**Kick-off memo: foldable GPS camera quadcopter**

Beginners want aerial photos and video from a craft that holds its own position and travels in a jacket pocket or day bag. We need a small folding quadcopter with its own camera. It carries no other payload. Plan for 60,000 craft a year.

**Targets**
- Mass with battery: 200 g. The 250 g light-craft limit must not be passed in any case.
- Folded, propellers included: within 150 x 120 x 65 mm.
- Hover in still air: 0.4 h on one charge.
- Electrical draw in a climb or a wind: 40 W at most.
- Full thrust: at least 1.8 times the craft's weight, so that a beginner can recover from a sink.
- Camera view: adjustable in flight from level to at least 80 degrees down.
- Air temperature: 0 to 35 °C, dry weather.

**Handling**
- The craft folds and unfolds by hand, without tools. Nothing may drift from its open position in flight or from its folded position in a bag.
- The battery comes out by hand. It must not connect if put in upside down, and must stay in place under a 30 g jolt along the craft.
- A drifting landing puts 15 N inward on one landing foot. That must not break anything.
- The user must be able to stop the motors at the craft itself.

**It must work with**
- our existing handset, on 2.4 GHz;
- the user's phone, which receives video over 5 GHz Wi-Fi;
- an ordinary micro USB charging lead, used on the battery outside the craft.

Handset, lead and carrying case are outside this project. Position hold needs satellite reception above and a clear view of the ground below.

Processes and suppliers are open. Please come back with a layout, the load cases behind it, and a plain statement of any target that you can't reach.

The designer's answer:

**Flight time against mass**

The 0.4 h hover and the 200 g pull against each other, so I start there. Hover power falls as the propeller grows. With discs of about 125 mm, a rotor that carries a quarter of the craft needs about 5.7 mN m at 7,700 rpm. Four of them take 4 x 0.0057 x 806 rad/s = 18 W at the shafts. At 70% motor efficiency, and with about 3 W for electronics, that makes 30 W. Propellers of 76 mm would need about 30 W at the shafts and 46 W in all, and 12 Wh would last only 0.26 h.

So I need 30 W x 0.4 h = 12 Wh of usable charge. Two lithium polymer pouches of 2 Ah in series hold 14.8 Wh and weigh 70 g. The whole craft then adds up to about 230 g: 70 for the body and boards, 83 for the pack, 44 for the arms, 28 for the rotors and 5 for the camera. To reach 200 g by cutting cells alone, I would keep 40 g of them, and the hover would drop to about 0.28 h. I keep the flight time for now, so the 200 g stays open and the buyer must choose before release: 0.4 h at about 230 g, or 200 g at about 0.28 h, with smaller cells that must still carry the 16 A the drivers may draw.

The motors are bought 1503 outrunners of 2,500 rpm/V. At a peak of 12 mN m and 11,100 rpm each gives about 1.15 N, so four give 4.6 N against a weight of 2.25 N. That speed takes 4.4 V of back-EMF, which leaves room below 7.4 V. Hover torque lies under the 9 mN m rating. The drivers are limited to 4 A each, 16 A together, which the cells (2 Ah at 10 C), the protection board and the battery plug carry at 20 A.

**Folding two pairs of arms past each other**

Open, the discs cover 325 x 263 mm, so the arms must fold. If all four hinges lay at one height, the front pods would run into the rear hinges. Laying the arms side by side would add a 19 mm pod to each flank and take the width to about 145 mm, over the limit. Instead the front arms sit high and the rear arms low. The front pair folds back 113 degrees along the narrow tail, and the rear pair folds forward 112 degrees under the nose. The rear propellers' screw heads reach z = 33.3 mm and the nose floor lies at 34 mm, so they pass with 0.7 mm as long as the arm lies flat on its shim.

The front legs swing past the rear hinges, so the user must fold the rear arms first. The blades fold on their own pivots and lie along the arms. Folded, the craft measures about 136 x 107 x 56 mm; the width is taken over the outer blades.

Nothing on the craft itself holds the folded blades, so a soft hook-and-loop strap comes in the box, bought, 15 mm wide, 1.5 mm thick and 320 mm long. Folded, the front and rear shafts stand 89 mm apart along the craft and each blade reaches 55.5 mm toward the middle, so all eight lie side by side over 2 x 55.5 - 89 = 22 mm. The strap goes round there and would have to creep 11 + 7.5 = 18 mm before a tip came free. The way round is about 270 mm, which leaves 50 mm to close it. It should be snug, not tight, because the blades are thin and bend. Wherever its ends overlap, it adds at most 5 mm to the width and 3 mm to the height. The arms can't open until it is off, so it never flies and isn't in the craft's mass.

Front and rear shafts stand 139 mm apart, which leaves 14 mm between discs. The craft stands on two legs under the front motors and two rubber feet under the belly. Those feet lie only 8 mm behind the centre of the rotors, near which the mass must balance. A push on the tail will rock it back, because the rear arms have no legs. Either the feet move back or the buyer agrees to the rocking; that is still open.

**Hinges that stay put**

Thrust runs parallel to the hinge axis, so in steady flight mainly the motor's reaction turns an arm: 12 N mm at most. A clamped friction hinge with 80 N mm would need about 40 N of squeeze on its two faces at a 5 mm radius, held for years on ABS that creeps. I use a spring detent. An acetal cam, keyed in slots through a hollow 6 mm post, is pressed into notches in the arm's eye by a 19 N coil spring. On its 27 degree ramps, with the spring at about 22 N near the crest and 10 degrees of friction, it holds 22 x 4.6 x tan 37° = 76 N mm. That is six times the reaction, and about 1 N at the pod for the hand.

The spring also keeps the eye flat. Thrust tries to tip the eye on its shim, and 19 N x 6.5 mm / 86 mm = 1.4 N at the motor, above the 1.15 N peak. If a jolt goes past that, ribs in the top shell stand 0.15 mm over the eye and catch it. The same shell has a spigot that drops into each post, and a 1.7 mm screw from below ties the two shells together there without clamping the arm. The price is that no hinge is captive until the top shell is on.

**Landing on the front legs**

Each leg is one piece with its arm's cover. The 15 N at the foot acts 33.5 mm below the arm, which gives 500 N mm and roughly 10 MPa in the hollow leg. The joint matters more than the leg. The leg's top plugs into a lug of the pod, and a U of ribs carries the load on to two heels under the motor seat. A front arm is an open channel, weak in twist, so a zigzag rib runs along its roof.

**The pack, the boards and the heat**

The pack slides in from the tail through a tunnel in the lower body, so a change needs no cover. A separate latch under the case does the bending in place of the case, and the cells keep 1.6 mm of height to swell. Its foot runs in a keyway in the tunnel floor. Upside down, the pack stops about 40 mm short of home. The barb is square, so a pull can't cam it open; a 30 g jolt on 83 g is 24 N, about 3 MPa on its 8 mm² face.

The main board lies above the tunnel, with its compass on the tail end, away from the battery plug. The video module hangs under the tunnel, and an aluminium spreader carries its 1.5 W over the belly's vents. The satellite receiver sits in the nose under the plastic top, and a second camera watches the ground through the belly. The power button shuts the motor drivers off directly, without the processor.

The camera hangs in a cradle under the nose and turns from level to 90 degrees down. It weighs 5 g, so even 12 mm off its axis it asks for 0.6 mN m, against the servo's 10.

**Leads through the hinges**

Three motor wires of 0.7 mm run in each arm; a front arm adds two light wires and an antenna lead. They circle the hinge's hub inside the eye and enter the body there, so none shows. The rear motor wires rise in ducts beside the tunnel. All four motors are wired alike, and a strap on each driver sets the turning sense. The camera's leads have a loop under the cradle that pays out with the tilt.

**Making and building 60,000**

At 30 to 40 s a shot, 60,000 shots fill 500 to 670 press hours, so the plastic pieces are injection moulded. Housings and arms are ABS with walls mostly of 1.0 to 1.2 mm. Hubs and blades are PA6 with 30% glass, for stiffness under spin. Flush pieces are gated on hidden pads. The spreader is stamped, and motors, servo, radio modules, cells and connectors are bought.

Building starts with the lower body upside down for the video module and spreader. Then come the cradle, camera and receiver, the finished arms on their shims, detents and springs, the main board, and the plugs from above. The belly cover and top shell close it, then the propellers go on. Six screws from below free the top shell for an arm change; the right front arm also needs the belly cover off, because its antenna lead ends at the video module. The pack is welded and is replaced whole.

**Check against the brief**

- 200 g: missed, about 230 g. Under 250 g: not shown, because 20 g is too little margin on an estimate. A complete craft must be weighed before release.
- Folded size: met, 136 x 107 x 56 mm, and at most 136 x 112 x 59 mm with the strap on.
- 0.4 h hover: to be tested. The sum gives exactly 0.4 h, with no margin for cold or ageing cells. To gain one, the body or the arms must get lighter.
- 40 W in a climb or a wind: missed at full thrust, which takes about 4 x 0.012 x 1,162 / 0.7 + 3 = 83 W. The flight controller needs a power limit for climbs and wind, which isn't in the model yet. How well the craft climbs within it is to be tested.
- Thrust of 1.8 times weight: estimated at 2.0, to be tested.
- Camera to 80 degrees down: met, 90.
- 0 to 35 °C: to be tested, first the video module on a hot day without airflow.
- Folding by hand: met, though a rear arm lifted hard at its tip takes up the hinge's 0.15 mm of play, rises about 1 mm at the motor and rubs its propeller screws on the nose floor. The floor must go up or the play come down before release. Arms staying put: about 76 N mm against 12, detent wear to be tested. Folded blades staying put: not shown yet, and possible only with the strap on, which crosses all eight. Without it they swing freely on their posts and the rotors turn freely too, so they can be pushed out in a bag. Whether the strap creeps or leaves the blades bent after weeks in a bag is to be tested.
- Battery: removal by hand and the upside-down stop are met. The 30 g jolt is to be tested, because the latch's weld carries it.
- 15 N on a foot: to be tested. I estimate that the leg's joint bears about 17 N, which is little reserve. The foot stands 39 mm ahead of its hinge, so a push straight across the craft also puts 15 x 39 = 585 N mm on the arm's open stop, whose strength must be worked out.
- Motor stop on the craft: met by the button.
- Position hold: to be tested. The receiver lies under the plastic top and the ground camera has its own window in the belly.
- Handset, phone and charging lead: the lead is met by the pack's micro USB socket. The 2.4 GHz receiver and the 5 GHz module suit the bands, but I need the handset's radio protocol from the buyer. Pairing and radio range are to be tested.
- 60,000 a year: met for moulding, since even a piece used four times takes 4 x 670 = 2,700 press hours from one cavity. Assembly time is to be worked out.

The model shows the craft as it flies, without the loose strap, and it still has the 2 Ah cells, not the smaller ones that 200 g would need.

design.py (build123d, millimetres) builds the pieces and their assembly, and ends with product, the parts list, where each made piece names the folder of its shop programs. Its other words: bodies: what moves as one, the first standing still; joins: how the copies of a body hold; joints: a tree, each at 0 in the pose drawn; after: joints that move first; holds_by: the pair that keeps a setting, or hand, or load; lifted: off the floor for this move; stops: copies that meet at the end of a range; followers: pushed along until they touch; springs: their two ends; cables: drawn only; order: each copy with the way it comes from, and how far; show: about six seconds of the product at work; comes_out: pulls right out; limbs: a latch, tab or flap that bends as part of its piece; yearly: how many are made in a year; spec: the ratings, loads, sizes and flows of such a product; drives: what moves each axis; tools: tool points with their payload; balances: it walks, flies, swims or balances. Part 1 of 3:

FILE: design.py
import functools
import math

from build123d import *


# ---------------------------------------------------------------- sizes
WALL = 1.1
CORNER_R, ROOT_R = 0.55, 0.3  # inside corners: half a wall between walls, a quarter at the roots of ribs and beside what is seated there
GATE_FLAT = 0.25  # taken off a small round piece where its gate is cut
GATE_ROOM = 0.7  # left free round a hidden gate's vestige
DRAFT, SHUT_OFF = (math.tan(math.radians(a)) for a in (0.7, 3.5))  # of walls, and of the edges of notches where the mould's halves meet
PILOT, CLEAR, HEAD_ROOM, BOSS = 1.15, 1.65, 3.2, 3.3  # for the 1.4 thread-forming screws
SCREW, HINGE_SCREW, MOTOR_SCREW = 4, 7, 3  # lengths

# Body: half the plan at the seam's height, from the nose to the tail
SEAM_Z, TAIL_Y = 40, 56.3
NOSE_PLAN = [(0, -78), (9, -77.4), (17.5, -75.3), (23.8, -71.7), (27.4, -66.2), (29.8, -57.5), (31.1, -48), (31.7, -39), (31.9, -32), (30.6, -26.2), (26.6, -21.9)]
TAIL_PLAN = [(22.8, -18), (21.1, -13), (20.7, -6), (20.6, 4), (20.6, 16), (20.6, 28), (20.6, 38), (20.5, 46), (19.8, 51), (16, 54.6), (8, 55.9), (0, TAIL_Y)]
WAIST_PLAN = [(22, -19.2), (16, -17.5), (8, -17), (0, -17)]
# y, height, crown radius, x of the hood's crease, its step, roll-off beyond it
CANOPY = [(-83, 43.6, 260, 7.5, 0.3, 3), (-74, 46.6, 210, 9.5, 0.6, 2), (-65, 48.9, 160, 11.5, 0.9, 3), (-55, 51, 140, 14, 1, 3.5), (-44, 52.6, 130, 16.5, 1, 2.5),
          (-32, 53.5, 118, 19, 0.8, 2.5), (-20, 53.6, 102, 20.5, 0.35, 2.5), (-8, 53.6, 95, 21, 0, 2.5), (4, 53.6, 95, 21, 0, 2.5), (16, 53.6, 95, 21, 0, 2.5),
          (27, 53.6, 95, 21, 0, 2.5), (37, 53.6, 95, 21, 0, 2.5), (45, 53.2, 80, 21, 0, 2.5), (52, 50.9, 72, 21, 0, 2.5), (58, 46, 72, 21, 0, 2.5)]
TOP_Z, CROWN, SHELL_WALL, SHELL_EDGE = 53.6, 95, 1.2, 1.8
SLOT_TOP, SHOULDER_LOW, SHOULDER_TOP = 43.8, 24, 30
SKIRT_SEAM = [(-13.5, SEAM_Z, 0), (0, SEAM_Z, 7), (9.5, 22.5, 7), (25.5, 22.5, 0)]  # y, z, radius
SHELL_SEAM = [(-90, SEAM_Z, 0), (-58.5, SEAM_Z, 0), (-54, SLOT_TOP, 14), (-15.5, SLOT_TOP, 0), *SKIRT_SEAM, (25.9, SHOULDER_LOW, 0), (70, SHOULDER_LOW, 0)]
SHOULDER = [(15, 24.4, 1.5), (36.6, 30, 3), (36.6, 46.6, 3), (15, 50.6, 1.5)]
PANEL_HALF, PANEL_Y, PANEL_RIB, PANEL_RIBS, PANEL_BAND = 13.4, (-14, 44), 1, 11, 1.2
PANEL_GATE_Y, PANEL_PAD = 15, (3.6, 1.2, 1)  # the pad under the panel's left edge that it is gated through: long, wide, high
BUTTON_Y, BUTTON_D = -31.7, 7.6
BUTTON_ROOT_Y, BUTTON_LEAF_Z, LEAF_T, LEAF_W, LEAF_EYE, SWITCH_GAP = -17.5, 48, 1.2, 2.4, 4.4, 0.35
GROOVE_Y, VENT_Y, SCOOP_DEPTH, ENGRAVED = ((-67, -39), (46.5, 54)), (36, 38.3, 40.6), 0.2, 0.2
GOGGLES = [(0, 39.2, 0), (8.5, 39.2, 6), (14, 36.5, 6), (22.5, 36.9, 5), (26.6, 40, 2), (25, 42.9, 1.5), (17, 43.7, 20), (0, 44, 0)]  # half the nose strip: x, z, radius
EYE_X, EYE_Z, EYE_D = 18.2, 40.1, 4.8
STRIP_TAB = (3, 1.2, 2.3)  # the tab behind the strip's upper edge that it is gated through: wide, thick, long

# Lower body
NOSE_FLOOR, FLOOR_Z, RIM_Z = 34, 14.5, 11.6
TUNNEL_Y, TUNNEL_HALF, TUNNEL_Z, TUNNEL_TAPER, ROOF_Z = (-26.3, 46.5), 16.7, (16.4, 38.4), 0.7, 40.1
BAY_FRONT, BAY_HALF, BAND_HALF = -43.4, 18.5, 20.5
UPPER_HALF, DUCT_Y, DUCT_X = 18.8, (29, 45.4), 19  # the tunnel's outside, and the duct between it and the top shell for a rear motor's wires
BAND_CORES = [((-13, -2), 34.8), ((10, 27.5), 20.2)]  # where the band alone is the tunnel's wall: from and to, and above what height
ARCH = [(-21, 34.2, 0), (-16, 33.5, 0), (1.5, 33.5, 12), (1.7, 17.6, 0), (3.5, 15.4, 0), (16, 15.4, 0), (16.1, RIM_Z, 0)]
NOSE_SCREWS, NOSE_JOINT_Z = [(x, -54) for x in (-24, 24)], 39.8
CRADLE_SCREWS, CRADLE_Z = [(x, y) for x in (-20, 20) for y in (-60.5, -47)], 39.2
BELLY_SCREWS = [(-6, -38), (6, -38), (-13, 40), (13, 40)]
VIDEO_SCREWS, UNDER_BOSS_Z = [(-11.5, -13), (11.5, 15)], 11.4
VIDEO_Z, VIDEO_T, VIDEO_CAN, VIDEO_SOCKET = 12.2, 0.8, (17, (-9, 11), 2.2), (-16, 1.6)  # the module hangs with its can and its sockets downward
SPREADER_HALF, SPREADER_Y, SPREADER_T, SPREADER_R, SPREADER_HOLE, THERMAL_T = 16, (-10.5, 33.5), 0.3, 3, 4, 0.15
BELLY_Z = 7.2
FOOT_AT, FOOT_D, FOOT_H, FLOW_Y, FLOW_W, FLOW_D = [(-7, 8), (7, 8)], 6, 1.5, -26, 8, 5
GRILLE_Y, SLAT_Y = (-55.2, -53.3, -51.4, -49.5, -47.6, -45.7), (18, 20, 22, 24)

# Main board
BOARD_HALF, BOARD_Y, BOARD_Z, BOARD_T = 17, (-27.5, 44), 43.2, 1
BOARD_TONGUE, BOARD_TAIL, COMPASS_Y = (9, -35.5), (4.5, 53.5), 50.6  # the compass lies on the tail, 80 mm from the battery's current loop
BOARD_SCREWS, BOARD_HOLE = [(x, y) for x in (-13.8, 13.8) for y in (-24.5, 41.3)], 1.7
POWER_PIN_X, POWER_PIN_Y, SWITCH_H = 5, -30, 2.05
PLUG_HALF, PLUG_Y, PLUG_Z = 6.8, (-32, -27.8), 29  # the battery plug's housing
PHASE_X, PHASE_Y = 13.7, (-14.3, 33)  # the motors' sockets, front and rear
PHASE_WIRE, LIGHT_WIRE, PHASE_Z = 0.7, 0.5, 48.4
GPS_Y, GPS_CAN, GPS_PATCH, TAPE_T = -49, 16, 18, 0.5
# Low sockets that are mated from above and let their wires out level: pitch, width beyond the outer ways, depth, mated height
PHASE_SOCKET, LEAD_SOCKET, LEAD_Z = (1.7, 2.3, 5.4, 1.8), (1.2, 1.55, 4.6, 1.65), 1  # Hirose DF65, Molex Pico-EZmate
SOCKETS = {"right light": (-13.3, -4.3, 2), "left light": (13.3, -4.3, 2), "eyes": (-3.4, -4.3, 2), "servo": (7.4, -24.6, 3), "gps": (5, -4.3, 5), "video": (-7.8, -24.6, 4)}  # x, y, ways; the 3.3 V receiver's plug is too wide for the 5 V sockets
ANTENNA_SOCKET = (13.4, 24.2)

# Arms: x runs from the hinge along the beam, y to the side that lies outward when folded, z up from the underside
SWEEP = 22
ARM_HALF, ARM_H, POD_R, POD_H, SEAT_Z, SEAT_T = 4.7, 13, 9.7, 9, 6.8, 1.2
EYE_R, EYE_H, HUB_D, SHIM_D, SHIM_T, POST_ROOT = 6.7, 7, 8, 13, 0.25, 0.25
# The hinge, with heights from the eye's underside. The shell's spigot reaches down the hollow post, and its keepers stand just over the eye's rim
POST_D, POST_H, POST_BORE, KEY_W, SPIGOT_D, SPIGOT_Z, HINGE_HEAD_Z, KEEPER_R, EYE_PLAY = 6, 10.6, 3.45, 1.4, 3.3, 4.5, 3.2, (4.3, 6.6), 0.15
WELL_Z, WELL_T, DETENT_Z, DETENT_R, DETENT_T, DETENT_TRAVEL = 5.15, 1.6, 5.3, 5.45, 1.1, 0.75
BUMP_H, BUMP_TIP, BUMP_R, RAMP, NOTCH_SPARE = 0.75, 0.5, (4.1, 5.15), 27, 0.15
SPRING_WIRE, SPRING_D, SPRING_COILS, SPRING_FREE, SPRING_FITTED = 0.8, 8, 2, 8.1, 4.7
FRONT = dict(hinge=(24.5, -33, 33.5), length=79.4, beam=2.2, motor=7.2, eye=3, step=16, ramp=15.5, screws=(25, 64), fold=113)  # folds until its pod lies against the top shell
REAR = dict(hinge=(29.5, 35.5, 10.7), length=78, beam=0, motor=5, eye=4.5, step=18.5, ramp=12.5, screws=(29, 63), fold=112)
WINDOW_X, WINDOW_H, COVER_T, COVER_SEAT = (32.5, 55.5), 5.3, 1.2, 1.3
LEAD_SLOT = (7.3, 5.5, 3.5)  # from and to, inboard of the motor, and half length: it passes the motor's plug
BULKHEAD_X, BULKHEAD_Z, BULKHEAD_LEG = (8.8, 10.8), 4.1, 3
BRACE_Z, BRACE_T, BRACE_R, BRACES = 6.2, 0.9, 0.5, 6  # a zigzag of ribs keeps a front arm from twisting
LEG_SCREW, LEG_CUP_Z = (5.8, 72), 3.5  # radius and angle from the motor; the height of their cups, which keeps their tips off the motor's base
LUG_WALL, YOKE_T, YOKE_HEEL = 0.9, 1, (-5.6, -4.3)  # the leg's top plugs into the pod's lug, and a yoke carries it on to two heels under the motor's seat
LEG_TOP, LEG_TIP = (5.2, 11.4, 4.8), (5.8, 8.7, 3.5)  # from and to along the arm, from the motor; half width
LIGHT_SIZE, LIGHT_Y, LIGHT_Z, LIGHT_PAD = (22, 4.6, 0.8), 2.3, 1.4, (8.8, 1)
ANTENNA, ANTENNA_X, ANTENNA_Z = (0.8, 5, 20), 7.65, -20  # stands on the floor of the leg's hollow

# Motor, size 1503, from its seat
BELL_D, BELL_Z, SHAFT_D, MOTOR_PCD, HUB_PCD = 18.6, (2.6, 8.2, 9.2), 2, 10, 10
MOTOR_HOLES, MOTOR_THREAD, MOTOR_CLEAR = (240, 0, 120), 1.6, 1.8
BASE_D, BASE_T, TUBE_D, BEARING, BEARING_Z = 16, 2, 6.2, (5, 2), (0, 4.8)
STATOR_D, STATOR_Z, STACK, TEETH, MAGNETS, RING_T, BELL_FLOOR = 15, 3.1, 3, 9, 12, 0.6, 7.1

# Propeller
PIVOT_X, PIN_D, HUB_R, HUB_BASE, BLADE_Z, BLADE_EYE, PLATE_Z = 6.2, 2.9, 3.5, 1.2, 3.1, (3.2, 2.6), 4.55
# place along the blade, leading edge, trailing edge, height, angle, thickness
BLADE = [(1.9, 2.1, -2.1, 0, 0, 2), (4.5, 4.6, -3.1, 0, 11, 1.7), (8, 5.9, -4.5, 0, 18, 1.35), (13, 6.4, -6.5, -0.15, 20, 1.25), (19, 6.5, -8.2, -0.25, 19, 1.15),
         (25, 6.4, -8.9, -0.35, 17.5, 1.1), (31, 6.1, -8.8, -0.5, 16, 1.05), (37, 5.5, -7.9, -0.7, 14.5, 1), (42, 5, -6.8, -0.9, 13.5, 1), (47, 4.5, -5.6, -1.05, 12, 0.95),
         (52, 3.9, -4.2, -1.25, 11, 0.9), (56, 3.4, -2.9, -1.4, 10, 0.9)]
EAR_W, COLUMN_D, THRUST_D, PLATE_T, PLATE_FLOOR, PLAY = 4.6, 4.2, 5, 1.9, 0.9, 0.08
BLADE_TAIL, BLADE_WALL, TRAILING_EDGE = 1.7, 0.9, 0.3  # the least wall that fills is kept as far as the tail's taper
LEAD, TRAIL, STOW = 100, 100, (91, -83)  # how far a blade swings (it trails until it meets a hub screw's head), and how far the pair trails for folding

# Camera: from its tilt axis, looking along -y
TILT_AT, TILT, TILT_RANGE = (0, -64.3, 22.6), 12, 90
CAMERA_HALF, CAMERA_H, CAMERA_Y, CAMERA_FRONT, TRUNNION_D = 11, 6.5, (-9, 11.6), 2.2, 5
PANE, PANE_BOW, PANE_T, LENS_D, PANE_RINGS = (8.6, 4.6), 1.1, 1, 6.6, (4.3, 5.3, 6.3, 7.3, 8.3)
BEZEL_GATE_X, BEZEL_PAD = 6.6, (1.7, 1, 0.8)  # the pad behind the bezel's lower edge that it is gated through: long, wide, high
SENSOR_HALF, SENSOR_BACK, LEAD_WINDOW = 4.25, -3.4, (4.1, 1.7, 4.7)  # the window passes the servo's plug
CHEEK_X, CAP_X, CAP_SCREW_Z = (11.3, 14.4), 17, 7.5

# Battery
PACK_FRONT, PACK_Z, PACK_HALF, LID_T, CELL = -26.2, (16.6, 37.2), 16.45, 1, (30, 70, 9)
CONTACT_X, CONTACT_Z, PACK_BOARD_Y, CELL_TAB, CELL_PAD_W = 2.4, 32.5, -20.9, 2, 7
# The latch lies under the pack, outside the case; about 4 N on its pad lift the barb over the sill. Its foot is the pack's key
LATCH_FOOT, LATCH_HALF, LATCH_Z, LATCH_T, LATCH_PEGS = (15, 32), 5, 13.1, 1.8, [(0, 18.5), (0, 28)]
HEEL_LEAD = 0.6  # the chamfer that lifts the foot onto the sill as the pack goes in
SILL_Y, SILL_Z, CATCH, CATCH_PLAY, PAD_Y, PAD_DROP, LATCH_LIFT = 43.5, 12.9, 0.8, 0.25, (48.6, 56), 1.3, 5.8


# ---------------------------------------------------------------- outlines and plain solids
def belt(wheels, grow=0.0, z=0.0):
    """The outline round circles (x, y, r), anticlockwise; a negative r is a hollow. It is offset outward by grow."""
    ways = [math.atan2(b[1] - a[1], b[0] - a[0]) - math.acos((a[2] - b[2]) / math.dist(a[:2], b[:2])) for a, b in zip(wheels, wheels[1:] + wheels[:1])]
    bends = []
    for k, (x, y, r) in enumerate(wheels):
        start, end = ways[k - 1], ways[k]
        turn = (end - start) % math.tau if r >= 0 else -((start - end) % math.tau)
        spots = [(r + grow, start + turn * t) for t in (0, 0.5, 1)] if r else [(grow / math.cos(turn / 2), start + turn / 2)]
        bends.append([Vector(x + reach * math.cos(t), y + reach * math.sin(t), z) for reach, t in spots])
    edges = []
    for bend, onward in zip(bends, bends[1:] + bends[:1]):
        if len(bend) > 1:
            edges.append(Edge.make_three_point_arc(*bend))
        edges.append(Edge.make_line(bend[-1], onward[0]))
    return Wire(edges)


def corners(points):
    """The circles that round a polygon's corners (x, y, r)."""
    if sum(a[0] * b[1] - b[0] * a[1] for a, b in zip(points, points[1:] + points[:1])) < 0:
        points = points[::-1]
    wheels = []
    for before, (x, y, r), after in zip(points[-1:] + points, points, points[1:] + points[:1]):
        a, b = (Vector(p[0] - x, p[1] - y).normalized() for p in (before, after))
        centre = Vector(x, y) + (a + b) * (r / abs(a.cross(b).Z) if r else 0)
        wheels.append((centre.X, centre.Y, math.copysign(r, b.cross(a).Z)))
    return wheels


def oblong(x0, x1, y0, y1, r):
    return corners([(x0, y0, r), (x1, y0, r), (x1, y1, r), (x0, y1, r)])


def block(wheels, *levels, at=Plane.XY):
    """A solid through one outline at several levels (height, offset)."""
    return at * Solid.make_loft([belt(wheels, grow, z) for z, grow in levels], ruled=True)


def drafted(wheels, root, tip, at=Plane.XY, lean=DRAFT):
    return block(wheels, (root, 0), (tip, -lean * abs(tip - root)), at=at)


def slab(points, a, b, at=Plane.XY):
    """A polygon with rounded corners, drawn straight from a to b."""
    return at * Solid.extrude(Face(belt(corners([(*p, 0)[:3] for p in points]), 0, a)), (0, 0, b - a))


def box(x0, x1, y0, y1, z0, z1):
    return Solid.make_box(x1 - x0, y1 - y0, z1 - z0, Plane((x0, y0, z0)))


def peg(x, y, root, tip, d, lean=DRAFT, at=Plane.XY):
    """A round boss or core pin, d across at its root."""
    foot, high = Plane((x, y, root), x_dir=(0.6, 0.8, 0), z_dir=(0, 0, tip - root)), abs(tip - root)
    return at * (Solid.make_cone(d / 2, d / 2 - lean * high, high, foot) if lean else Solid.make_cylinder(d / 2, high, foot))


def hollow(outer, room):
    """The outer solid less a room that stands on the same floor."""
    skins = [solid.faces().sort_by(Axis.Z) for solid in (outer, room)]
    return Solid(Shell([*skins[0][1:], *skins[1][1:], Face(skins[0][0].outer_wire(), [skins[1][0].outer_wire()])])).fix()


def inside_corners(part, *levels):
    """The edges at which two faces meet in a notch; with levels, only those that lie flat at one of these heights."""
    met, found = {}, ShapeList()
    for face in part.faces():
        for edge in face.edges():
            point = edge @ 0.5
            if levels and not any(all(abs((edge @ t).Z - z) < 0.01 for t in (0, 0.25, 0.5, 1)) for z in levels):
                continue
            if edge in met:
                if face.normal_at(point).cross(met[edge].normal_at(point)).dot(edge % 0.5) < -0.3:
                    found.append(edge)
            met[edge] = face
    return found


def within(edges, across, along, high=(0, 60)):
    """The edges whose middles lie so far from the centre line, on either side, and between these y and z."""
    return edges.filter_by(lambda edge: across[0] <= abs(edge.center().X) <= across[1]).filter_by_position(Axis.Y, *along).filter_by_position(Axis.Z, *high)


def coved(room, radius, side):
    """A room with the edge round its top (1) or its bottom (-1) rounded."""
    return room.solid().fillet(radius, room.faces().sort_by(Axis.Z)[-(side > 0)].edges())


def both(solid):
    return [solid, solid.mirror(Plane.YZ)]


def below(profile, half=60):
    """All that lies under a line in side view."""
    return slab([*profile, (profile[-1][0], -20), (profile[0][0], -20)], -half, half, Plane.YZ)


def polar(r, degrees, x=0.0, y=0.0):
    return x + r * math.cos(math.radians(degrees)), y + r * math.sin(math.radians(degrees))


STANDING = (Align.CENTER, Align.CENTER, Align.MIN)
ALONG_Y = Plane((0, 0, 0), x_dir=(1, 0, 0), z_dir=(0, -1, 0))  # its x and y are x and z; heights run toward the nose


# ---------------------------------------------------------------- the body's skin
@functools.cache
def plan_points(waist):
    half = NOSE_PLAN + (WAIST_PLAN if waist else TAIL_PLAN)
    curve = Edge.make_spline([Vector(p) for p in half], [Vector(1, 0), Vector(-1, 0)])
    count = round(curve.length / 3)
    return [(curve.position_at(k / count), curve.tangent_at(k / count).cross(Vector(0, 0, 1))) for k in range(count + 1)]


def plan_block(*levels, waist=False):
    """The body's plan through several levels (height, offset); with waist, the nose alone."""
    wires = []
    for z, grow in levels:
        points = [p + n * grow + Vector(0, 0, z) for p, n in plan_points(waist)]
        side = Edge.make_spline(points, [Vector(3, 0), Vector(-3, 0)], parameters=list(range(len(points))), scale=False)
        wires.append(Wire([side, side.mirror(Plane.YZ)]))
    return Solid.make_loft(wires, ruled=True)


def shell_sides(grow):
    return plan_block(*((z, grow - (z - SEAM_Z) * DRAFT) for z in (18, 58)))


def nose_x(y, grow):
    line = [p + n * grow for p, n in plan_points(True)]
    a, b = next((a, b) for a, b in zip(line, line[1:]) if a.Y <= y <= b.Y)
    return a.X + (b.X - a.X) * (y - a.Y) / (b.Y - a.Y)


@functools.cache
def canopy(wall=0.0):
    """All under the crowned top, or under a face that lies a wall deeper."""
    wires = []
    for y, top, crown, crease, step, roll in CANOPY:
        height = lambda x: top - x * x / (2 * crown) - step * (1 + math.tanh((abs(x) - crease) / 1.6)) / 2 - roll * max(abs(x) - crease, 0) ** 3 / 10000
        half = [(crease - 3) * t for t in (0.45, 0.78)] + [crease + 1.5 * k for k in range(-2, 3)] + [crease + 3 + (31 - crease) * t for t in (0.16, 0.4, 0.7, 1)]
        points = [Vector(x, y, height(x) - wall * math.hypot(1, height(x + 0.5) - height(x - 0.5))) for x in [-x for x in half[::-1]] + [0] + half]
        ends = [points[-1], Vector(34, y, 10), Vector(-34, y, 10), points[0]]
        wires.append(Wire([Edge.make_spline(points, parameters=list(range(len(points)))), *(Edge.make_line(a, b) for a, b in zip(ends, ends[1:]))]))
    return Solid.make_loft(wires)


def shoulder(wall, foot=20):
    top = SHOULDER_TOP - wall
    return block(corners(SHOULDER), (foot, 0.1 - wall), (top - 0.6 + wall / 4, -0.1 - wall), (top, -0.7 - wall * 0.6))


def goggles(grow=0.0):
    half = GOGGLES[1:-1]
    outline = corners(half + [(-x, z, r) for x, z, r in half[::-1]])
    return ALONG_Y * Solid.extrude(Face(belt(outline, grow, 62)), (0, 0, 22))


def panel_outline(grow, z0, z1):
    (front, rear), x = PANEL_Y, PANEL_HALF
    outline = corners([(-x, front + 1, 6), (0, front - 0.3, 45), (x, front + 1, 6), (x, rear - 0.6, 3), (0, rear + 1, 45), (-x, rear - 0.6, 3)])
    return Solid.extrude(Face(belt(outline, grow, z0)), (0, 0, z1 - z0))


def crown(depth):
    """All under the tail's crown, so much lower."""
    arc = Edge.make_three_point_arc(*(Vector(x, -20, TOP_Z - depth - x * x / (2 * CROWN)) for x in (-18, 0, 18)))
    ends = [arc @ 1, Vector(18, -20, 40), Vector(-18, -20, 40), arc @ 0]
    return Solid.extrude(Face(Wire([arc, *(Edge.make_line(a, b) for a, b in zip(ends, ends[1:]))])), (0, 70, 0))


def hinge_points(arm):
    return [(s * arm["hinge"][0], arm["hinge"][1]) for s in (1, -1)]


def eye_z(arm):
    return arm["hinge"][2] + arm["eye"]


def spigot_z(arm):
    """Where the top shell's spigot bears on the floor in the hinge post."""
    return eye_z(arm) + SPIGOT_Z


def hinge_boss(arm, side, top):
    """A spigot that finds the post before the spring is met, and two crossed ribs: they seat the spring, and their ends keep the detent and the eye down."""
    eye, (inner, outer) = arm["eye"], KEEPER_R
    top -= arm["hinge"][2]
    low, knee = eye + EYE_H + EYE_PLAY, eye + EYE_H + 1.9
    levels = ((outer, WALL / 2, low), (outer + 0.05, WALL / 2 + 0.02, knee), (outer + 1.6, WALL / 2 + 0.03, knee + 0.4), (outer + 1.8, WALL / 2 + DRAFT * (top - low), top))
    rib = Solid.make_loft([belt(oblong(-reach, reach, -half, half, 0), 0, z) for reach, half, z in levels], ruled=True)
    rib -= peg(0, 0, eye + EYE_H, eye + DETENT_Z + DETENT_T + SPRING_FITTED, 2 * inner + 0.2)
    spigot = [peg(0, 0, eye + SPIGOT_Z + 0.5, top + 0.1, SPIGOT_D, -DRAFT), peg(0, 0, eye + SPIGOT_Z + 0.5, eye + SPIGOT_Z, SPIGOT_D, 0.7)]
    return arm_place(arm, side)[0] * spigot[0].fuse(spigot[1], *(rib.rotate(Axis.Z, a) for a in (45, 135)))


def arm_place(arm, side):
    """The open arm's frame, and its hand. side: 1 is the craft's left."""
    x, y, z = arm["hinge"]
    sweep = -SWEEP if arm is FRONT else SWEEP
    return Location((side * x, y, z), (0, 0, sweep if side > 0 else 180 - sweep)), side * (-1 if arm is FRONT else 1)


def handed(shape, hand):
    return shape if hand > 0 else shape.mirror(Plane.XZ)


# ---------------------------------------------------------------- body pieces
SHELL_BOSSES = [(x, y, NOSE_JOINT_Z, 6.1) for x, y in NOSE_SCREWS] + [(0, BUTTON_ROOT_Y, BUTTON_LEAF_Z + LEAF_T, 3.4)]  # x, y, end, depth of the pilot hole


def shell_form(wall, *bosses):
    """The top shell's outside, or with a wall the room in it, which is rounded into the roots of the bosses."""
    top = lambda solid: solid.faces().filter_by(lambda face: face.area > 1000).sort_by(Axis.Z)[-1]
    solid = (canopy(wall) & shell_sides(-wall)).solid()
    if bosses:
        solid = solid.cut(*bosses).solid()
        solid = solid.fillet(ROOT_R, [edge for root in top(solid).inner_wires() for edge in root.edges()])
    return solid.fillet(SHELL_EDGE - wall * 0.7, top(solid).outer_wire().edges())


def flank_lane(start):
    """Round that rib of the left front hinge boss which runs into the flank, from so far off the hinge."""
    return arm_place(FRONT, 1)[0] * box(start, 10, -1, 1, 0, 30).rotate(Axis.Z, 45)


def shoulder_room():
    wall = SHELL_WALL + 0.1
    return coved(block(corners([(x, y, 3) for x, y, _ in SHOULDER]), (20, 0.1 - wall), (SHOULDER_TOP - wall, -0.1 - wall)), CORNER_R, 1)


def shoulder_boss():
    """A rear hinge boss, rounded into the shoulder's roof; its spigot reaches the floor in the post."""
    roof = SHOULDER_TOP - SHELL_WALL - 0.1
    boss = hinge_boss(REAR, 1, SHOULDER_TOP - 0.7).fuse(box(20.6, 40, 24, 47, roof, SHOULDER_TOP))
    return boss.fillet(ROOT_R, inside_corners(boss, roof)) & shoulder(SHELL_WALL / 2, spigot_z(REAR) - 1)


def ledge_notch(grow=0.0):
    long, wide, _ = PANEL_PAD
    reach = long / 2 + GATE_ROOM + grow
    return box(PANEL_HALF - wide - GATE_ROOM - grow, PANEL_HALF + 1.6 + grow, PANEL_GATE_Y - reach, PANEL_GATE_Y + reach, 45, 56)


def make_top_shell():
    # the panel's ledge, and the screw and hinge bosses, which reach below the seam
    front_boss = hinge_boss(FRONT, 1, 56)
    bosses = [panel_outline(1, 45, 56) - crown(WALL + SHELL_WALL + 0.1), *both(front_boss - flank_lane(2.5)), *(peg(x, y, z, 56, BOSS, -DRAFT) for x, y, z, _ in SHELL_BOSSES)]
    seam = below(SHELL_SEAM).cut(*both(box(17, 28, -41, -26.2, 30, 50)), *(peg(x, y, 30, 50, BOSS + 1, 0) for x, y in NOSE_SCREWS))
    # behind the finger scoop the wall keeps its thickness, with a groove for each of the rear motor's wires
    backing = drafted(oblong(19, 19.8, 20.8, 43.9, 0), 50.4, 37.4).cut(*(peg(DUCT_X - 0.05, PHASE_Y[1] + k * PHASE_SOCKET[0], 37, 41.3, PHASE_WIRE + 0.2) for k in (-1, 0, 1)))
    with BuildPart() as shell:
        add([hollow(shell_form(0), shell_form(SHELL_WALL, *bosses)), *both(shoulder(0) & box(20.2, 40, 0, 60, 0, 40)), *both(backing)])
        add([seam, *both(shoulder_room()), goggles(), battery_mouth()], mode=Mode.SUBTRACT)
        # the front bosses' ribs to the flanks, and the rear hinge bosses
        add([*both(front_boss & flank_lane(1.2) & canopy(SHELL_WALL / 2) & shell_sides(-SHELL_WALL / 2)), *both(shoulder_boss())])
        # recess and window for the ribbed panel; the ledge is notched for the panel's gate pad
        notch = ledge_notch() & crown(SHELL_WALL + 0.05).fuse(panel_outline(-0.05, 45, 56))
        window = coved(panel_outline(0, 45, 56) - crown(WALL), ROOT_R, -1).fuse(panel_outline(-1.6, 45, 56), notch)
        # centre grooves, button hole, and a finger scoop with vents on each flank
        grooves = [block(oblong(-0.35, 0.35, *ends, 0), (45, 0), (56, 0.1)) - canopy(0.3) for ends in GROOVE_Y]
        scoop = (flank_scoop() - shell_sides(-SCOOP_DEPTH)).fuse(*flank_vents(18.5))
        # pilot holes
        holes = [peg(x, y, z, z + deep, PILOT, 0) for x, y, z, deep in SHELL_BOSSES]
        holes += [peg(x, y, spigot_z(arm), z, 1.45, 0.009) for arm, z in ((FRONT, 48.7), (REAR, SHOULDER_TOP - SHELL_WALL)) for x, y in hinge_points(arm)]
        add([window, *grooves, peg(0, BUTTON_Y, 50, 56, BUTTON_D + 0.5, 0), *both(scoop), *holes], mode=Mode.SUBTRACT)
    return shell.part


def battery_mouth(grow=0.0):
    mouth, lintel = TUNNEL_HALF + TUNNEL_TAPER + grow, TUNNEL_Z[1] + TUNNEL_TAPER + grow
    foot = mouth + (lintel - 20) * SHUT_OFF
    return slab([(-foot, 20), (foot, 20), (mouth, lintel, 0.8), (-mouth, lintel, 0.8)], -60, -48, ALONG_Y)


def flank_vents(x):
    return [box(x, 22, y - 0.5, y + 0.5, 40.8, 46.8) for y in VENT_Y]


def flank_scoop():
    return block(corners([(21.5, 37.2, 1.4), (43, 37.2, 4), (43, 48, 2), (25, 48, 2)]), (20.15, -1.1), (21.2, 0.9), at=Plane.YZ)


def panel_pad_z():
    return TOP_Z - WALL - PANEL_HALF ** 2 / (2 * CROWN) - PANEL_PAD[2]


def make_top_panel():
    edge, (long, wide, _) = PANEL_HALF - 0.1, PANEL_PAD
    with BuildPart() as panel:
        add((panel_outline(-0.1, 45, 56) & crown(-0.05)) - crown(WALL))
        # a lead-in that clears the recess's rounded corner, and the gate pad
        chamfer(min(panel.faces().sort_by(SortBy.AREA)[-2:], key=lambda face: face.center().Z).edges(), 0.2)
        add(box(edge - wide, edge, PANEL_GATE_Y - long / 2, PANEL_GATE_Y + long / 2, panel_pad_z(), panel_pad_z() + PANEL_PAD[2] + 0.5))
        for x in (s * (PANEL_BAND + 0.35 + k * PANEL_RIB) for s in (-1, 1) for k in range(PANEL_RIBS)):
            z = TOP_Z - x * x / (2 * CROWN)
            groove = slab([(x - 0.1, z - 0.22), (x + 0.1, z - 0.22), (x + 0.42, z + 0.3), (x - 0.42, z + 0.3)], -50, 20, ALONG_Y)
            add(groove & panel_outline(-0.7, 45, 56), mode=Mode.SUBTRACT)
    return panel.part


def make_power_button():
    high = TOP_Z - 0.1 - BUTTON_LEAF_Z
    with BuildPart() as button:
        with Locations((0, BUTTON_Y, BUTTON_LEAF_Z)):
            Cone(BUTTON_D / 2, BUTTON_D / 2 - high * DRAFT, high, align=STANDING)
        chamfer(button.edges().sort_by(Axis.Z)[-1], 0.3)
        # the power sign: an open ring and a bar
        with BuildSketch(Plane((0, BUTTON_Y, BUTTON_LEAF_Z + high))):
            Circle(2.2)
            Circle(1.7, mode=Mode.SUBTRACT)
            Rectangle(2, 3, align=(Align.CENTER, Align.MAX), mode=Mode.SUBTRACT)
            Rectangle(0.5, 2.5, align=(Align.CENTER, Align.MAX))
        extrude(amount=-ENGRAVED, mode=Mode.SUBTRACT)
        # leaf spring and its eye
        with BuildSketch(Plane.XY.offset(BUTTON_LEAF_Z)), Locations((0, BUTTON_ROOT_Y)):
            Rectangle(LEAF_W, BUTTON_ROOT_Y - BUTTON_Y - 3, align=(Align.CENTER, Align.MAX))
            Circle(LEAF_EYE / 2)
            Circle(CLEAR / 2, mode=Mode.SUBTRACT)
        extrude(amount=LEAF_T)
        # cored from below, round the pin that presses the switch
        add(peg(0, BUTTON_Y, BUTTON_LEAF_Z, TOP_Z - 1.3, BUTTON_D - 2 * WALL), mode=Mode.SUBTRACT)
        add(peg(0, BUTTON_Y, TOP_Z - 1, BOARD_Z + BOARD_T + SWITCH_H + SWITCH_GAP, 1.8))
    return button.part


def make_nose_strip():
    face = lambda grow: plan_block((30, grow), (50, grow), waist=True)
    with BuildPart() as strip:
        add((goggles(-0.1) & face(0.3)) - face(-1.7))
        # the field inside its raised rim
        add(goggles(-0.7) - face(0.1), mode=Mode.SUBTRACT)
        for s in (-1, 1):
            eye = Plane((s * EYE_X, -62, EYE_Z), x_dir=(s, 0, 0.08), z_dir=(0, -1, 0))
            rings = [eye * Solid.extrude(Face(Wire([Edge.make_ellipse(a, b)])), (0, 0, 20)) for a, b in ((6.9, 2.75), (6.1, 2.35))]
            add(rings[0] - face(-0.2), mode=Mode.SUBTRACT)
            add(rings[1] - face(-0.6), mode=Mode.SUBTRACT)
            # a raised collar round the lens
            add(peg(s * EYE_X, EYE_Z, 62, 82, EYE_D + 1.2, 0, ALONG_Y) & rings[0] & (face(-0.3) - face(-1)))
            add(peg(s * EYE_X, EYE_Z, 62, 82, EYE_D - 0.4, 0, ALONG_Y), mode=Mode.SUBTRACT)
        # the gate tab, which lies free under the hood
        (wide, thick, long), back, top = STRIP_TAB, NOSE_PLAN[0][1] + 1.7, GOGGLES[-2][1] - 0.1
        add(box(-wide / 2, wide / 2, back - 0.5, back + long, top - thick, top))
        # the slot between the eyes
        add(slab([(-9.5, 40.8, 0.7), (9.5, 40.8, 0.7), (9.5, 42.4, 0.7), (-9.5, 42.4, 0.7)], 70, 82, ALONG_Y) - face(-0.3), mode=Mode.SUBTRACT)
    return strip.part


def make_eye_lens():
    """A cup with a domed front, round a 2 mm lamp."""
    r = (EYE_D - 0.4) / 2 - 0.05
    with BuildPart() as lens:
        with BuildSketch(Plane.XZ):
            with BuildLine():
                Polyline((0, 2.6), (1.05, 2.6), (1.05, 0), (r, 0), (r, 2.9))
                RadiusArc((r, 2.9), (0.3, 3.9), -2.9)
                Polyline((0.3, 3.9), (0, 3.9), (0, 2.6))
            make_face()
        revolve(axis=Axis.Z)
    return lens.part


def nose_tub(wall):
    levels = [(NOSE_FLOOR + wall, -2.4 - wall * 0.5), (35.2 + wall * 0.6, -1 - wall), (37 + wall * 0.3, -0.25 - wall), (SEAM_Z - 0.1 + wall, -wall)]
    return plan_block(*levels, waist=True)


def bay(wall, top):
    """The lower box round the battery and the wiring room ahead of it."""
    outline = corners([(-BAY_HALF, BAY_FRONT, 5.2), (BAY_HALF, BAY_FRONT, 5.2), (BAY_HALF, 26, 0), (-BAY_HALF, 26, 0)])
    return block(outline, (FLOOR_Z + wall, -wall), (top, (top - FLOOR_Z - wall) * DRAFT - wall))


def wiring_room(wall):
    return bay(wall, 45) & drafted(oblong(-30, 30, -50, TUNNEL_Y[0] - wall, 1), 36.5, 0)


def tunnel(past=0.0):
    front, rear = TUNNEL_Y
    outline = oblong(-TUNNEL_HALF, TUNNEL_HALF, *TUNNEL_Z, CORNER_R + 0.05)
    return ALONG_Y * coved(block(outline, (-front, 0), (-rear - past, TUNNEL_TAPER * (1 + past / (rear - front)))), CORNER_R, 1)


def lug_outline(r=2):
    """r: the radius of its two inner corners."""
    x, y = REAR["hinge"][:2]
    return [(18.3 + r, 25.9 + r, r), (x, y, EYE_R + 0.4), (33.4, 44.4, 3), (18.3 + r, 49.9 - r, r)]


BODY_SEAM = [(y, z - 0.1, r) for y, z, r in SKIRT_SEAM]
LUG_Z, SHELF_Z = eye_z(REAR) - SHIM_T, eye_z(FRONT) - SHIM_T


def make_lower_body():
    front, rear = TUNNEL_Y
    hinges = [(arm, side) for arm in (FRONT, REAR) for side in (1, -1)]
    with BuildPart() as nose:
        # the tub under the nose, with the slots that the front arms swing in
        add(nose_tub(0))
        add(nose_tub(SHELL_WALL), mode=Mode.SUBTRACT)
        add([*both(arm_slot(0)), goggles(), box(-17.5, 17.5, -70.4, -48.5, 30, 36.4), camera_arch(0)], mode=Mode.SUBTRACT)
        add([bar for k, y in enumerate(GRILLE_Y) for bar in both(grille_bar(y, min(SLOT_TOP - 0.2, SEAM_Z + 1.9 + k * 0.75)))]
            + [peg(x, y, NOSE_FLOOR + 1.1, SHELF_Z, SHIM_D, 0) for x, y in hinge_points(FRONT)]
            + [peg(x, y, NOSE_FLOOR + 0.5, NOSE_JOINT_Z, 5.4) for x, y in NOSE_SCREWS] + [peg(x, y, NOSE_FLOOR + 0.5, CRADLE_Z, BOSS + 0.1) for x, y in CRADLE_SCREWS])
        fillet(inside_corners(nose, NOSE_FLOOR + SHELL_WALL).filter_by(lambda edge: edge.is_closed), ROOT_R)
    with BuildPart() as tail:
        # battery tunnel, with the raised band under the top shell's skirt
        upper = drafted(oblong(-UPPER_HALF, UPPER_HALF, front - 1.4, rear, 0.6), FLOOR_Z, ROOF_Z, lean=0.0095)
        add([bay(0, SHELF_Z - 1.5) - box(-30, 30, 2.6, 30, 17.5, 45), upper - below([(-40, 33.9, 0), (2.5, 33.9, 12), (2.5, 17, 0), (24, 17, 0), (24.1, 0, 0)])])
        band = block(oblong(-BAND_HALF, BAND_HALF, -24, 30, 0.5), (RIM_Z - 1, 0), (SEAM_Z + 1, 0.36))
        add(both(band & slab([*ARCH, (26.6, RIM_Z), (26.6, LUG_Z), *BODY_SEAM[::-1], (-15, SHELF_Z), (-21, SHELF_Z)], 18.2, 23, Plane.YZ)))
        fillet(inside_corners(tail, FLOOR_Z).filter_by(lambda edge: edge.length > 2), CORNER_R)
        add([cut for y in SLAT_Y for cut in both(slat(y))], mode=Mode.SUBTRACT)
        # rear lugs, and the walls that the rear arms stop against
        lug = block(lug_outline(), (LUG_Z, 0), (RIM_Z + 0.7, -0.1), (RIM_Z, -0.5)) - coved(block(lug_outline(2.4), (LUG_Z - 1.2, -1.7), (RIM_Z - 1, -1.6)), CORNER_R, 1)
        add([*both(lug), box(-19, 19, rear - 1.2, rear, RIM_Z, FLOOR_Z + 0.5)])
        fillet(inside_corners(tail, FLOOR_Z).filter_by(lambda edge: edge.length > 2), CORNER_R)
        add([*both(rear_stop()), *both(drafted(oblong(18.2, 24.55, 27.5, DUCT_Y[0], 0), LUG_Z - 0.1, eye_z(REAR) + EYE_H - 0.1))])
        # their roots stay under the eye's rim
        roots = within(inside_corners(tail), (UPPER_HALF - 0.1, 34.6), (27.2, 48.3), (LUG_Z - 0.1, SHOULDER_LOW - 1))
        fillet(within(roots, (0, 26), (0, 45.3)) + within(roots, (19.6, 34.6), (45.35, 47.5)) + within(roots, (19.6, 19.7), (48, 48.3)), ROOT_R)
        # the ribs that close each wire duct, and screw bosses
        add([rib for y in (DUCT_Y[0] - WALL, DUCT_Y[1]) for rib in both(duct_rib(y))])
        add([peg(x, y, LUG_Z - 0.5, RIM_Z + 0.8, POST_D + 0.4, 0) for x, y in hinge_points(REAR)] + [peg(x, y, ROOF_Z - 0.5, BOARD_Z, BOSS + 0.1) for x, y in BOARD_SCREWS]
            + [peg(x, y, FLOOR_Z + 0.5, z, BOSS + 0.1) for places, z in ((BELLY_SCREWS, UNDER_BOSS_Z), (VIDEO_SCREWS, VIDEO_Z)) for x, y in places])
        fillet(inside_corners(tail, ROOF_Z, FLOOR_Z, LUG_Z - 1.2).filter_by(lambda edge: edge.is_closed), ROOT_R)
        # windows, and the ways for the wires
        add([drafted(oblong(-11.5, 11.5, y, y + 17, 3), ROOF_Z + 1, 36) for y in (-16, 4, 24)]
            + [drafted(oblong(-8.5, 8.5, *ends, 2), FLOOR_Z - 1, 18) for ends in ((-22, -6), (-3, 11), (LATCH_FOOT[0] - 1, SILL_Y))]
            + [drafted(way, FLOOR_Z + 2, FLOOR_Z - 1) for way in (oblong(-3.8, 3.8, -41, -34.5, 1), oblong(9, 15.5, -38, -29, 1), oblong(-15.5, -9, -38, -29, 1))], mode=Mode.SUBTRACT)
        add([core for ends, z in BAND_CORES for core in both(coved(drafted(oblong(16, 19.5, *ends, 0.9), ROOF_Z + 1, z), CORNER_R, -1))], mode=Mode.SUBTRACT)
        # the sill that the battery's latch catches behind
        add(box(-LATCH_HALF - 2, LATCH_HALF + 2, SILL_Y, rear, RIM_Z, FLOOR_Z + 0.5))
    with BuildPart() as body:
        add([nose.part, tail.part])
        # the corner that carries the nose, then the one under the band's arch
        fillet(within(inside_corners(body, NOSE_FLOOR), (0, BAND_HALF), (BAY_FRONT - 1, ARCH[0][0] - 1)), CORNER_R)
        under_band = below(ARCH)
        fillet(within(inside_corners(body), (BAY_HALF - 0.1, BAY_HALF + 0.3), (ARCH[0][0], ARCH[-2][0] - 1)).filter_by(lambda edge: edge.length > 2 and under_band.is_inside(edge @ 0.5, 0.01)), CORNER_R)
        add([tunnel(6), keyway(6), wiring_room(SHELL_WALL), drafted(oblong(-4.4, 4.4, front - 3, front + 5.6, 0), ROOF_Z + 1, PLUG_Z)], mode=Mode.SUBTRACT)
        add(both(plug_hook()))
        # the wiring room's corners, but for those that the battery plug stands in
        beside_plug = lambda edge: abs(edge.center().X) < PLUG_HALF + 0.2 and edge.center().Z > FLOOR_Z + 2
        fillet(within(inside_corners(body), (0, BAY_HALF - 1), (BAY_FRONT, front - 1), (FLOOR_Z + 1, PLUG_Z - 1)).filter_by(beside_plug, reverse=True), CORNER_R)
        # hinge posts
        add([arm_place(arm, side)[0] * hinge_post(arm) for arm, side in hinges])
        fillet(inside_corners(body, SHELF_Z, LUG_Z).filter_by(lambda edge: edge.is_closed), POST_ROOT)
        # screw holes
        holes = []
        for arm in (FRONT, REAR):
            for x, y in hinge_points(arm):
                holes += [peg(x, y, spigot_z(arm), hinge_screw_z(arm), 1.9, 0), peg(x, y, hinge_screw_z(arm), eye_z(arm) - 4, POST_BORE - 0.05, -0.009)]
        for x, y in NOSE_SCREWS:
            holes += [peg(x, y, NOSE_FLOOR - 1, NOSE_JOINT_Z - WALL, HEAD_ROOM + 0.2), peg(x, y, NOSE_JOINT_Z - WALL, NOSE_JOINT_Z, CLEAR, 0)]
        for places, z, deep in ((CRADLE_SCREWS, CRADLE_Z, -4), (BOARD_SCREWS, BOARD_Z, -3.5), (BELLY_SCREWS, UNDER_BOSS_Z, 3.4), (VIDEO_SCREWS, VIDEO_Z, 4.5)):
            holes += [peg(x, y, z, z + deep, PILOT, 0) for x, y in places]
        add(holes, mode=Mode.SUBTRACT)
    return body.part


def arm_slot(grow, flare=0.1):
    """What the left front arm sweeps; the end of the tub's wall is its open stop."""
    place, hand = arm_place(FRONT, 1)
    stop = EYE_R + 0.15
    outline = corners([(0, stop, 0.5), (20, stop, 0.5), (20, -25, 0.5), (-25, -25, 0.5), (-25, stop - 9, 0.5)])
    return place * handed(block(outline, (FRONT["eye"] - SHIM_T - grow, grow), (9, flare + grow)), hand)


def hinge_post(arm):
    """Hollow for the shell's spigot, and slotted for the detent's keys."""
    eye = arm["eye"]
    top, tip = eye + POST_H, POST_D - 2 * DRAFT * (POST_H + 0.2)
    post = peg(0, 0, eye - 0.5, top - 0.3, POST_D).fuse(peg(0, 0, top - 0.3, top, tip, 1))
    slot = drafted(oblong(-KEY_W / 2 - 0.05, KEY_W / 2 + 0.05, -POST_D, POST_D, 0), eye + DETENT_Z - 0.4, top + 1, lean=-0.009)
    return post.cut(peg(0, 0, eye + SPIGOT_Z, top + 1, POST_BORE, -DRAFT), slot)


def duct_rib(y):
    """It stands between the tunnel's wall and the top shell's skirt."""
    return Solid.make_loft([belt(oblong(17.9, x, y + a, y + WALL - a, 0), 0, z) for x, a, z in ((19.45, -0.12, LUG_Z - 0.1), (19.15, 0.05, 37))], ruled=True)


def keyway(past):
    """The way for the battery's latch through the tunnel's floor, over the sill."""
    half = LATCH_HALF + 0.4
    return block(oblong(-half, half, SILL_Z, TUNNEL_Z[0] + 1, 0), (1 - SILL_Y, 0), (-TUNNEL_Y[1] - past, 0.009 * (past + 4)), at=ALONG_Y)


def plug_hook():
    """Half the pocket round the battery plug: it takes the pack's push off the board, and leads it back into the bulkhead."""
    side, face = PLUG_HALF + 0.1, PLUG_Y[0]
    outline = corners([(side, TUNNEL_Y[0] - 0.8, 0), (side, face, 0), (3.8, face, 0), (3.8, face - 1.4, 0), (side + 1.4, face - 1.4, 0.8), (side + 1.4, TUNNEL_Y[0] - 0.8, 0)])
    return block(outline, *((z, 0.009 * (PLUG_Z - z)) for z in (FLOOR_Z + 0.5, ROOF_Z - 1.5)))


def grille_bar(y, top):
    return drafted(corners([(nose_x(y + a, b), y + a, 0) for a, b in ((-0.62, -0.02), (0.62, -0.02), (0.62, -1.3), (-0.62, -1.3))]), SEAM_Z - 0.3, top)


def camera_arch(grow):
    return slab([(-20 - grow, 30), (20 + grow, 30), (8.5 + grow, 37.9 + grow, 6), (-8.5 - grow, 37.9 + grow, 6)], 70 - grow, 84, ALONG_Y)


def slat(y):
    return block(oblong(19.7, 22, y - 0.5, y + 0.5, 0), (4, 0.1), (19, -0.1))


def rear_stop():
    """The wall behind the rear arm, which it opens against."""
    outline = corners([(18.2, 45.2, 0), (19.7, 45.2, 0), (19.7, 48.2, 0), (34.5, 45.4, 0), (34.5, 42.6, 0.3), (35.9, 43.2, 0.4), (35.9, 46.5, 2), (18.2, 49.7, 0)])
    return drafted(outline, LUG_Z - 0.1, SHOULDER_LOW - 0.1, lean=0.01)


def hinge_screw_z(arm):
    return eye_z(arm) + HINGE_HEAD_Z


def belly(wall):
    x = BAND_HALF
    outline = corners([(-x, BAY_FRONT - 1.8, 7), (x, BAY_FRONT - 1.8, 7), (x, TUNNEL_Y[1], 4), (-x, TUNNEL_Y[1], 4)])
    return block(outline, (BELLY_Z + wall, -2.4 - wall * 0.5), (9 + wall * 0.5, -0.7 - wall), (18 + wall, -wall))


BELLY_SEAM = [(-55, 17.5, 0), (1.4, 17.5, 0), (3.4, 15.3, 0), (15.8, 15.3, 0), (16, RIM_Z, 0), (55, RIM_Z, 0)]


def saddle(wall):
    """The rounded rest across the belly."""
    arc = [(1 + wall, 12 + wall, 0), (1.6 + wall, 5 + wall, 5.5 - wall), (14 - wall, 5 + wall, 5.5 - wall), (14.6 - wall, 12 + wall, 0)]
    return slab(arc, -22, 22, Plane.YZ) & block(oblong(-20, 20, -5, 20, 2), (4, -0.75 - wall), (14, 0.1 - wall))

def make_belly_cover():
    with BuildPart() as cover:
        add([belly(0), saddle(0)])
        add(both(drafted(oblong(11.5, 17, -40, -31.5, 1.8), BELLY_Z + 1, 4, lean=0.1)))
        add([peg(x, y, 6.5, FOOT_H, FOOT_D + 1.4, 0.1) for x, y in FOOT_AT])
        add([belly(WALL), saddle(WALL)], mode=Mode.SUBTRACT)
        add(both(drafted(oblong(12.6, 15.9, -38.9, -32.6, 1.1), BELLY_Z + 2, 4 + WALL, lean=0.1)), mode=Mode.SUBTRACT)
        add([peg(x, y, 7.5, FOOT_H + WALL, 5.4, 0.1) for x, y in FOOT_AT], mode=Mode.SUBTRACT)
        # screw cups, the downward camera's seat and vents
        add([peg(x, y, BELLY_Z + 0.5, UNDER_BOSS_Z, 5.4) for x, y in BELLY_SCREWS])
        add(slab([(x, FLOW_Y + y, 1) for x, y in ((-5.2, -5.2), (5.2, -5.2), (5.2, 5.2), (-5.2, 5.2))], BELLY_Z + 0.5, BELLY_Z + 3))
        fillet(inside_corners(cover).filter_by_position(Axis.Z, 0, 9), CORNER_R)
        add(below(BELLY_SEAM), mode=Mode.INTERSECT)
        add([cut for x, y in BELLY_SCREWS for cut in (coved(peg(x, y, BELLY_Z - 1, UNDER_BOSS_Z - WALL, HEAD_ROOM + 0.2), ROOT_R, 1), peg(x, y, BELLY_Z, UNDER_BOSS_Z, CLEAR, 0))], mode=Mode.SUBTRACT)
        with Locations((0, FLOW_Y, BELLY_Z + WALL)):
            Box(FLOW_W + 0.2, FLOW_W + 0.2, 6, align=STANDING, mode=Mode.SUBTRACT)
            Hole(FLOW_D / 2 + 0.1, 3)
        with BuildSketch(Plane.XY.offset(BELLY_Z - 1)):
            with Locations((0, -9), (0, 26)):
                with GridLocations(3.2, 1, 9, 1):
                    SlotOverall(13, 1.4, rotation=90)
        extrude(amount=3, mode=Mode.SUBTRACT)
    return cover.part


# ---------------------------------------------------------------- arms
def arm_outline(arm):
    """Eye, beam and pod in plan: the pod's rim is flush with the beam's inner flank."""
    inner, outer, length = arm["beam"] - ARM_HALF, arm["beam"] + ARM_HALF, arm["length"]
    flare = [] if arm is FRONT else [(9, outer + 14, -14)]
    return [(0, 0, EYE_R), (12.8 if arm is FRONT else 9, inner - 14, -14), (length, arm["motor"], POD_R), (length - 12.6, outer + 3, -3), *flare]


def arm_body(arm, wall):
    """The arm's outside, or with a wall the room in it, open below."""
    length, top, eye_top = arm["length"], ARM_H - wall, arm["eye"] + EYE_H
    solid = block(arm_outline(arm), (-bool(wall), -wall), (top - 1.3 + wall / 2, -0.15 - wall), (top, -1.45 - wall / 2))
    solid -= Solid.make_cone(POD_R + 0.6 + wall * 0.6, POD_R + 0.6 + wall * 0.6 + (arm["ramp"] - POD_R - 0.6) * 1.25, 5, Plane((length, arm["motor"], POD_H - wall)))
    if arm is FRONT:
        rise = [(-12, eye_top - wall), (17 + wall / 2, eye_top - wall), (22 + wall / 2, eye_top + 5 - wall), (-12, 16)]
        solid -= slab(rise, -20, 20, Plane.XZ).rotate(Axis((17, arm["beam"], 0), (0, 0, 1)), 18)
    else:
        solid -= peg(0, 0, eye_top - wall, 16, 2 * (EYE_R + 0.7 + wall), -0.2)
    return solid


def arm_underside(arm, lift=0.0):
    """All under the arm's stepped lower edge, so much higher."""
    step, eye = arm["step"] + lift * 0.4, arm["eye"]
    return slab([(-30, eye + lift), (step, eye + lift), (step + eye * 1.3, lift), (120, lift), (120, -50), (-30, -50)], -40, 40, Plane.XZ)


def window_notch(grow, y0, y1):
    (a, b), lean = WINDOW_X, (WINDOW_H + 1) * SHUT_OFF
    return slab([(a - lean - grow, -1), (b + lean + grow, -1), (b + grow, WINDOW_H + grow), (a - grow, WINDOW_H + grow)], -y1, -y0, Plane.XZ)


def wire_gate(arm, grow=0.0):
    """Where the leads leave the eye."""
    return drafted(oblong(-9, -HUB_D / 2 - 0.2, -4.1, 1.4, 0.6), arm["eye"] - 1, arm["eye"] + WELL_Z - WELL_T + grow, lean=SHUT_OFF)


def motor_holes(arm):
    return [polar(MOTOR_PCD / 2, a, arm["length"], arm["motor"]) for a in MOTOR_HOLES]


def cover_screws(arm):
    """Two along the beam; a front cover has two more at the root of its leg. Each with the height at which its cup meets the arm's boss."""
    leg = [(*polar(LEG_SCREW[0], s * LEG_SCREW[1], arm["length"], arm["motor"]), LEG_CUP_Z) for s in (1, -1) if arm is FRONT]
    return [(x, arm["beam"], COVER_SEAT + COVER_T) for x in arm["screws"]] + leg


def braces():
    """One zigzag from one of the beam's screw bosses to the other, rounded inside each bend."""
    (start, end), reach = FRONT["screws"], ARM_HALF - WALL / 2
    step = (end - start) / BRACES
    half = BRACE_T / 2 * math.hypot(step, 2 * reach) / step
    nodes = [(start, 0), *((start + step * (k + 0.5), reach * (-1) ** k) for k in range(BRACES)), (end, 0)]
    flank = lambda s: [(x, FRONT["beam"] + y + s * half, BRACE_R if s * y < 0 else 0) for x, y in nodes]
    return drafted(corners(flank(1) + flank(-1)[::-1]), BRACE_Z, ARM_H - WALL / 2, lean=-0.009)


def leg_outline(section, length, y, grow=0.0):
    x0, x1, half = section
    return oblong(length + x0 - grow, length + x1 + grow, y - half - grow, y + half + grow, max(1.1 + grow, 0.3))


def arm_solid(arm, hand):
    length, motor, eye = arm["length"], arm["motor"], arm["eye"]
    floor = eye + WELL_Z
    with BuildPart() as part:
        add(arm_body(arm, 0))
        if arm is FRONT:
            add(block(leg_outline(LEG_TOP, length, motor), (0, 0), (6, -0.1), (7.4, -0.8)))
        room = arm_body(arm, WALL) - peg(length, motor, SEAT_Z - SEAT_T, 14, 2 * POD_R, -DRAFT) - peg(0, 0, floor - WELL_T, 14, 2 * EYE_R, -DRAFT)
        add(room, mode=Mode.SUBTRACT)
        # hub of the eye, and the cover's screw bosses
        add(peg(0, 0, floor - 0.6, eye - 1, HUB_D + 0.1))
        add([peg(x, y, z, ARM_H, BOSS - 0.2, -DRAFT) & arm_body(arm, WALL / 2) for x, y, z in cover_screws(arm)])
        if arm is FRONT:
            # the braces, and an arch over the wires that braces the wall which meets the open stop
            add(braces() & arm_body(arm, WALL / 2))
            inner, outer, top = arm["beam"] - ARM_HALF + WALL / 2, arm["beam"] + ARM_HALF - WALL / 2, eye + EYE_H - WALL / 2
            add([drafted(oblong(*BULKHEAD_X, y, outer, 0), top, eye + z) for y, z in ((inner, BULKHEAD_Z), (outer + WALL / 2 - BULKHEAD_LEG, COVER_T + 0.1))])
            # inside corners at the eye and the pod, then along the braces
            braced = lambda edge: arm["screws"][0] - BOSS < edge.center().X < arm["screws"][1] + BOSS / 2
            inside = lambda: inside_corners(part).filter_by(lambda edge: edge.distance_to(room) < 0.01)
            fillet(inside_corners(part, SEAT_Z - SEAT_T).filter_by(lambda edge: edge.is_closed), ROOT_R)
            fillet(inside().filter_by(lambda edge: not braced(edge) and edge.center().Z < ARM_H - 2), CORNER_R)
            fillet(inside().filter_by(braced), ROOT_R)
            # the socket for the leg
            add(drafted(leg_outline(LEG_TOP, length, motor, -LUG_WALL), -0.1, SEAT_Z - SEAT_T, lean=0.018), mode=Mode.SUBTRACT)
        add([peg(x, y, z, ARM_H - WALL, PILOT, 0.009) for x, y, z in cover_screws(arm)], mode=Mode.SUBTRACT)
        add(arm_underside(arm), mode=Mode.SUBTRACT)
        # the bore with its lead-in, the detent's well and notches
        add([peg(0, 0, eye - 0.1, eye + EYE_H, POST_D + 0.12), peg(0, 0, eye - 0.1, eye + 0.5, POST_D + 0.75, 0.8),
             peg(0, 0, floor, 16, 2 * DETENT_R + 0.3, 0), wire_gate(arm)], mode=Mode.SUBTRACT)
        add([Location((0, 0, eye + DETENT_Z), (0, 0, a + half)) * detent_notch(way) for a, way in ((0, 1), (arm["fold"], -1)) for half in (0, 180)], mode=Mode.SUBTRACT)
        # motor seat
        add([coved(peg(length, motor, SEAT_Z, 12, BASE_D + 0.2, 0), ROOT_R, -1), peg(length, motor, 3, 9, 5, 0)], mode=Mode.SUBTRACT)
        add([peg(x, y, 3, 9, MOTOR_CLEAR, 0) for x, y in motor_holes(arm)], mode=Mode.SUBTRACT)
        add(drafted(oblong(length - LEAD_SLOT[0], length - LEAD_SLOT[1], motor - LEAD_SLOT[2], motor + LEAD_SLOT[2], 0.3), 3, 9, lean=0), mode=Mode.SUBTRACT)
        if arm is FRONT:
            add(window_notch(0, arm["beam"] + 2.5, arm["beam"] + 6), mode=Mode.SUBTRACT)
        if hand < 0:
            mirror(about=Plane.XZ, mode=Mode.REPLACE)
    return part.part


def cover_solid(arm, hand):
    length, motor = arm["length"], arm["motor"]
    with BuildPart() as cover:
        add(Solid.extrude(Face(belt(arm_outline(arm), -WALL - 0.2, -1)), (0, 0, 9)) & arm_underside(arm, COVER_T))
        add([arm_underside(arm), box(-20, EYE_R + 0.8, -20, 20, -5, 20)], mode=Mode.SUBTRACT)
        if arm is FRONT:
            # the leg, hollow for its antenna
            drop = arm["hinge"][2]
            sections = [(LEG_TOP, 0, 0), (LEG_TIP, 1 - drop, 0), (LEG_TIP, -drop, -0.5)]
            add(Solid.make_loft([belt(leg_outline(s, length, motor), grow, z) for s, z, grow in sections], ruled=True))
            add(leg_yoke())
            add(leg_hollow(), mode=Mode.SUBTRACT)
            # rib for the light board
            add(drafted(oblong(WINDOW_X[0] + 4, WINDOW_X[1] - 4, LIGHT_Y - 1, LIGHT_Y, 0.2), 0.5, 4, lean=0))
            add(box(WINDOW_X[0] + 4, WINDOW_X[1] - 4, LIGHT_Y - 0.5, LIGHT_Y + LIGHT_SIZE[2], 0.5, LIGHT_Z))
        for x, y, z in cover_screws(arm):
            add(peg(x, y, 0.5, z, HEAD_ROOM + 1.9, 0))
            add([peg(x, y, -1, z - COVER_T, HEAD_ROOM, 0), peg(x, y, 0, 5, CLEAR, 0)], mode=Mode.SUBTRACT)
        if hand < 0:
            mirror(about=Plane.XZ, mode=Mode.REPLACE)
    return cover.part
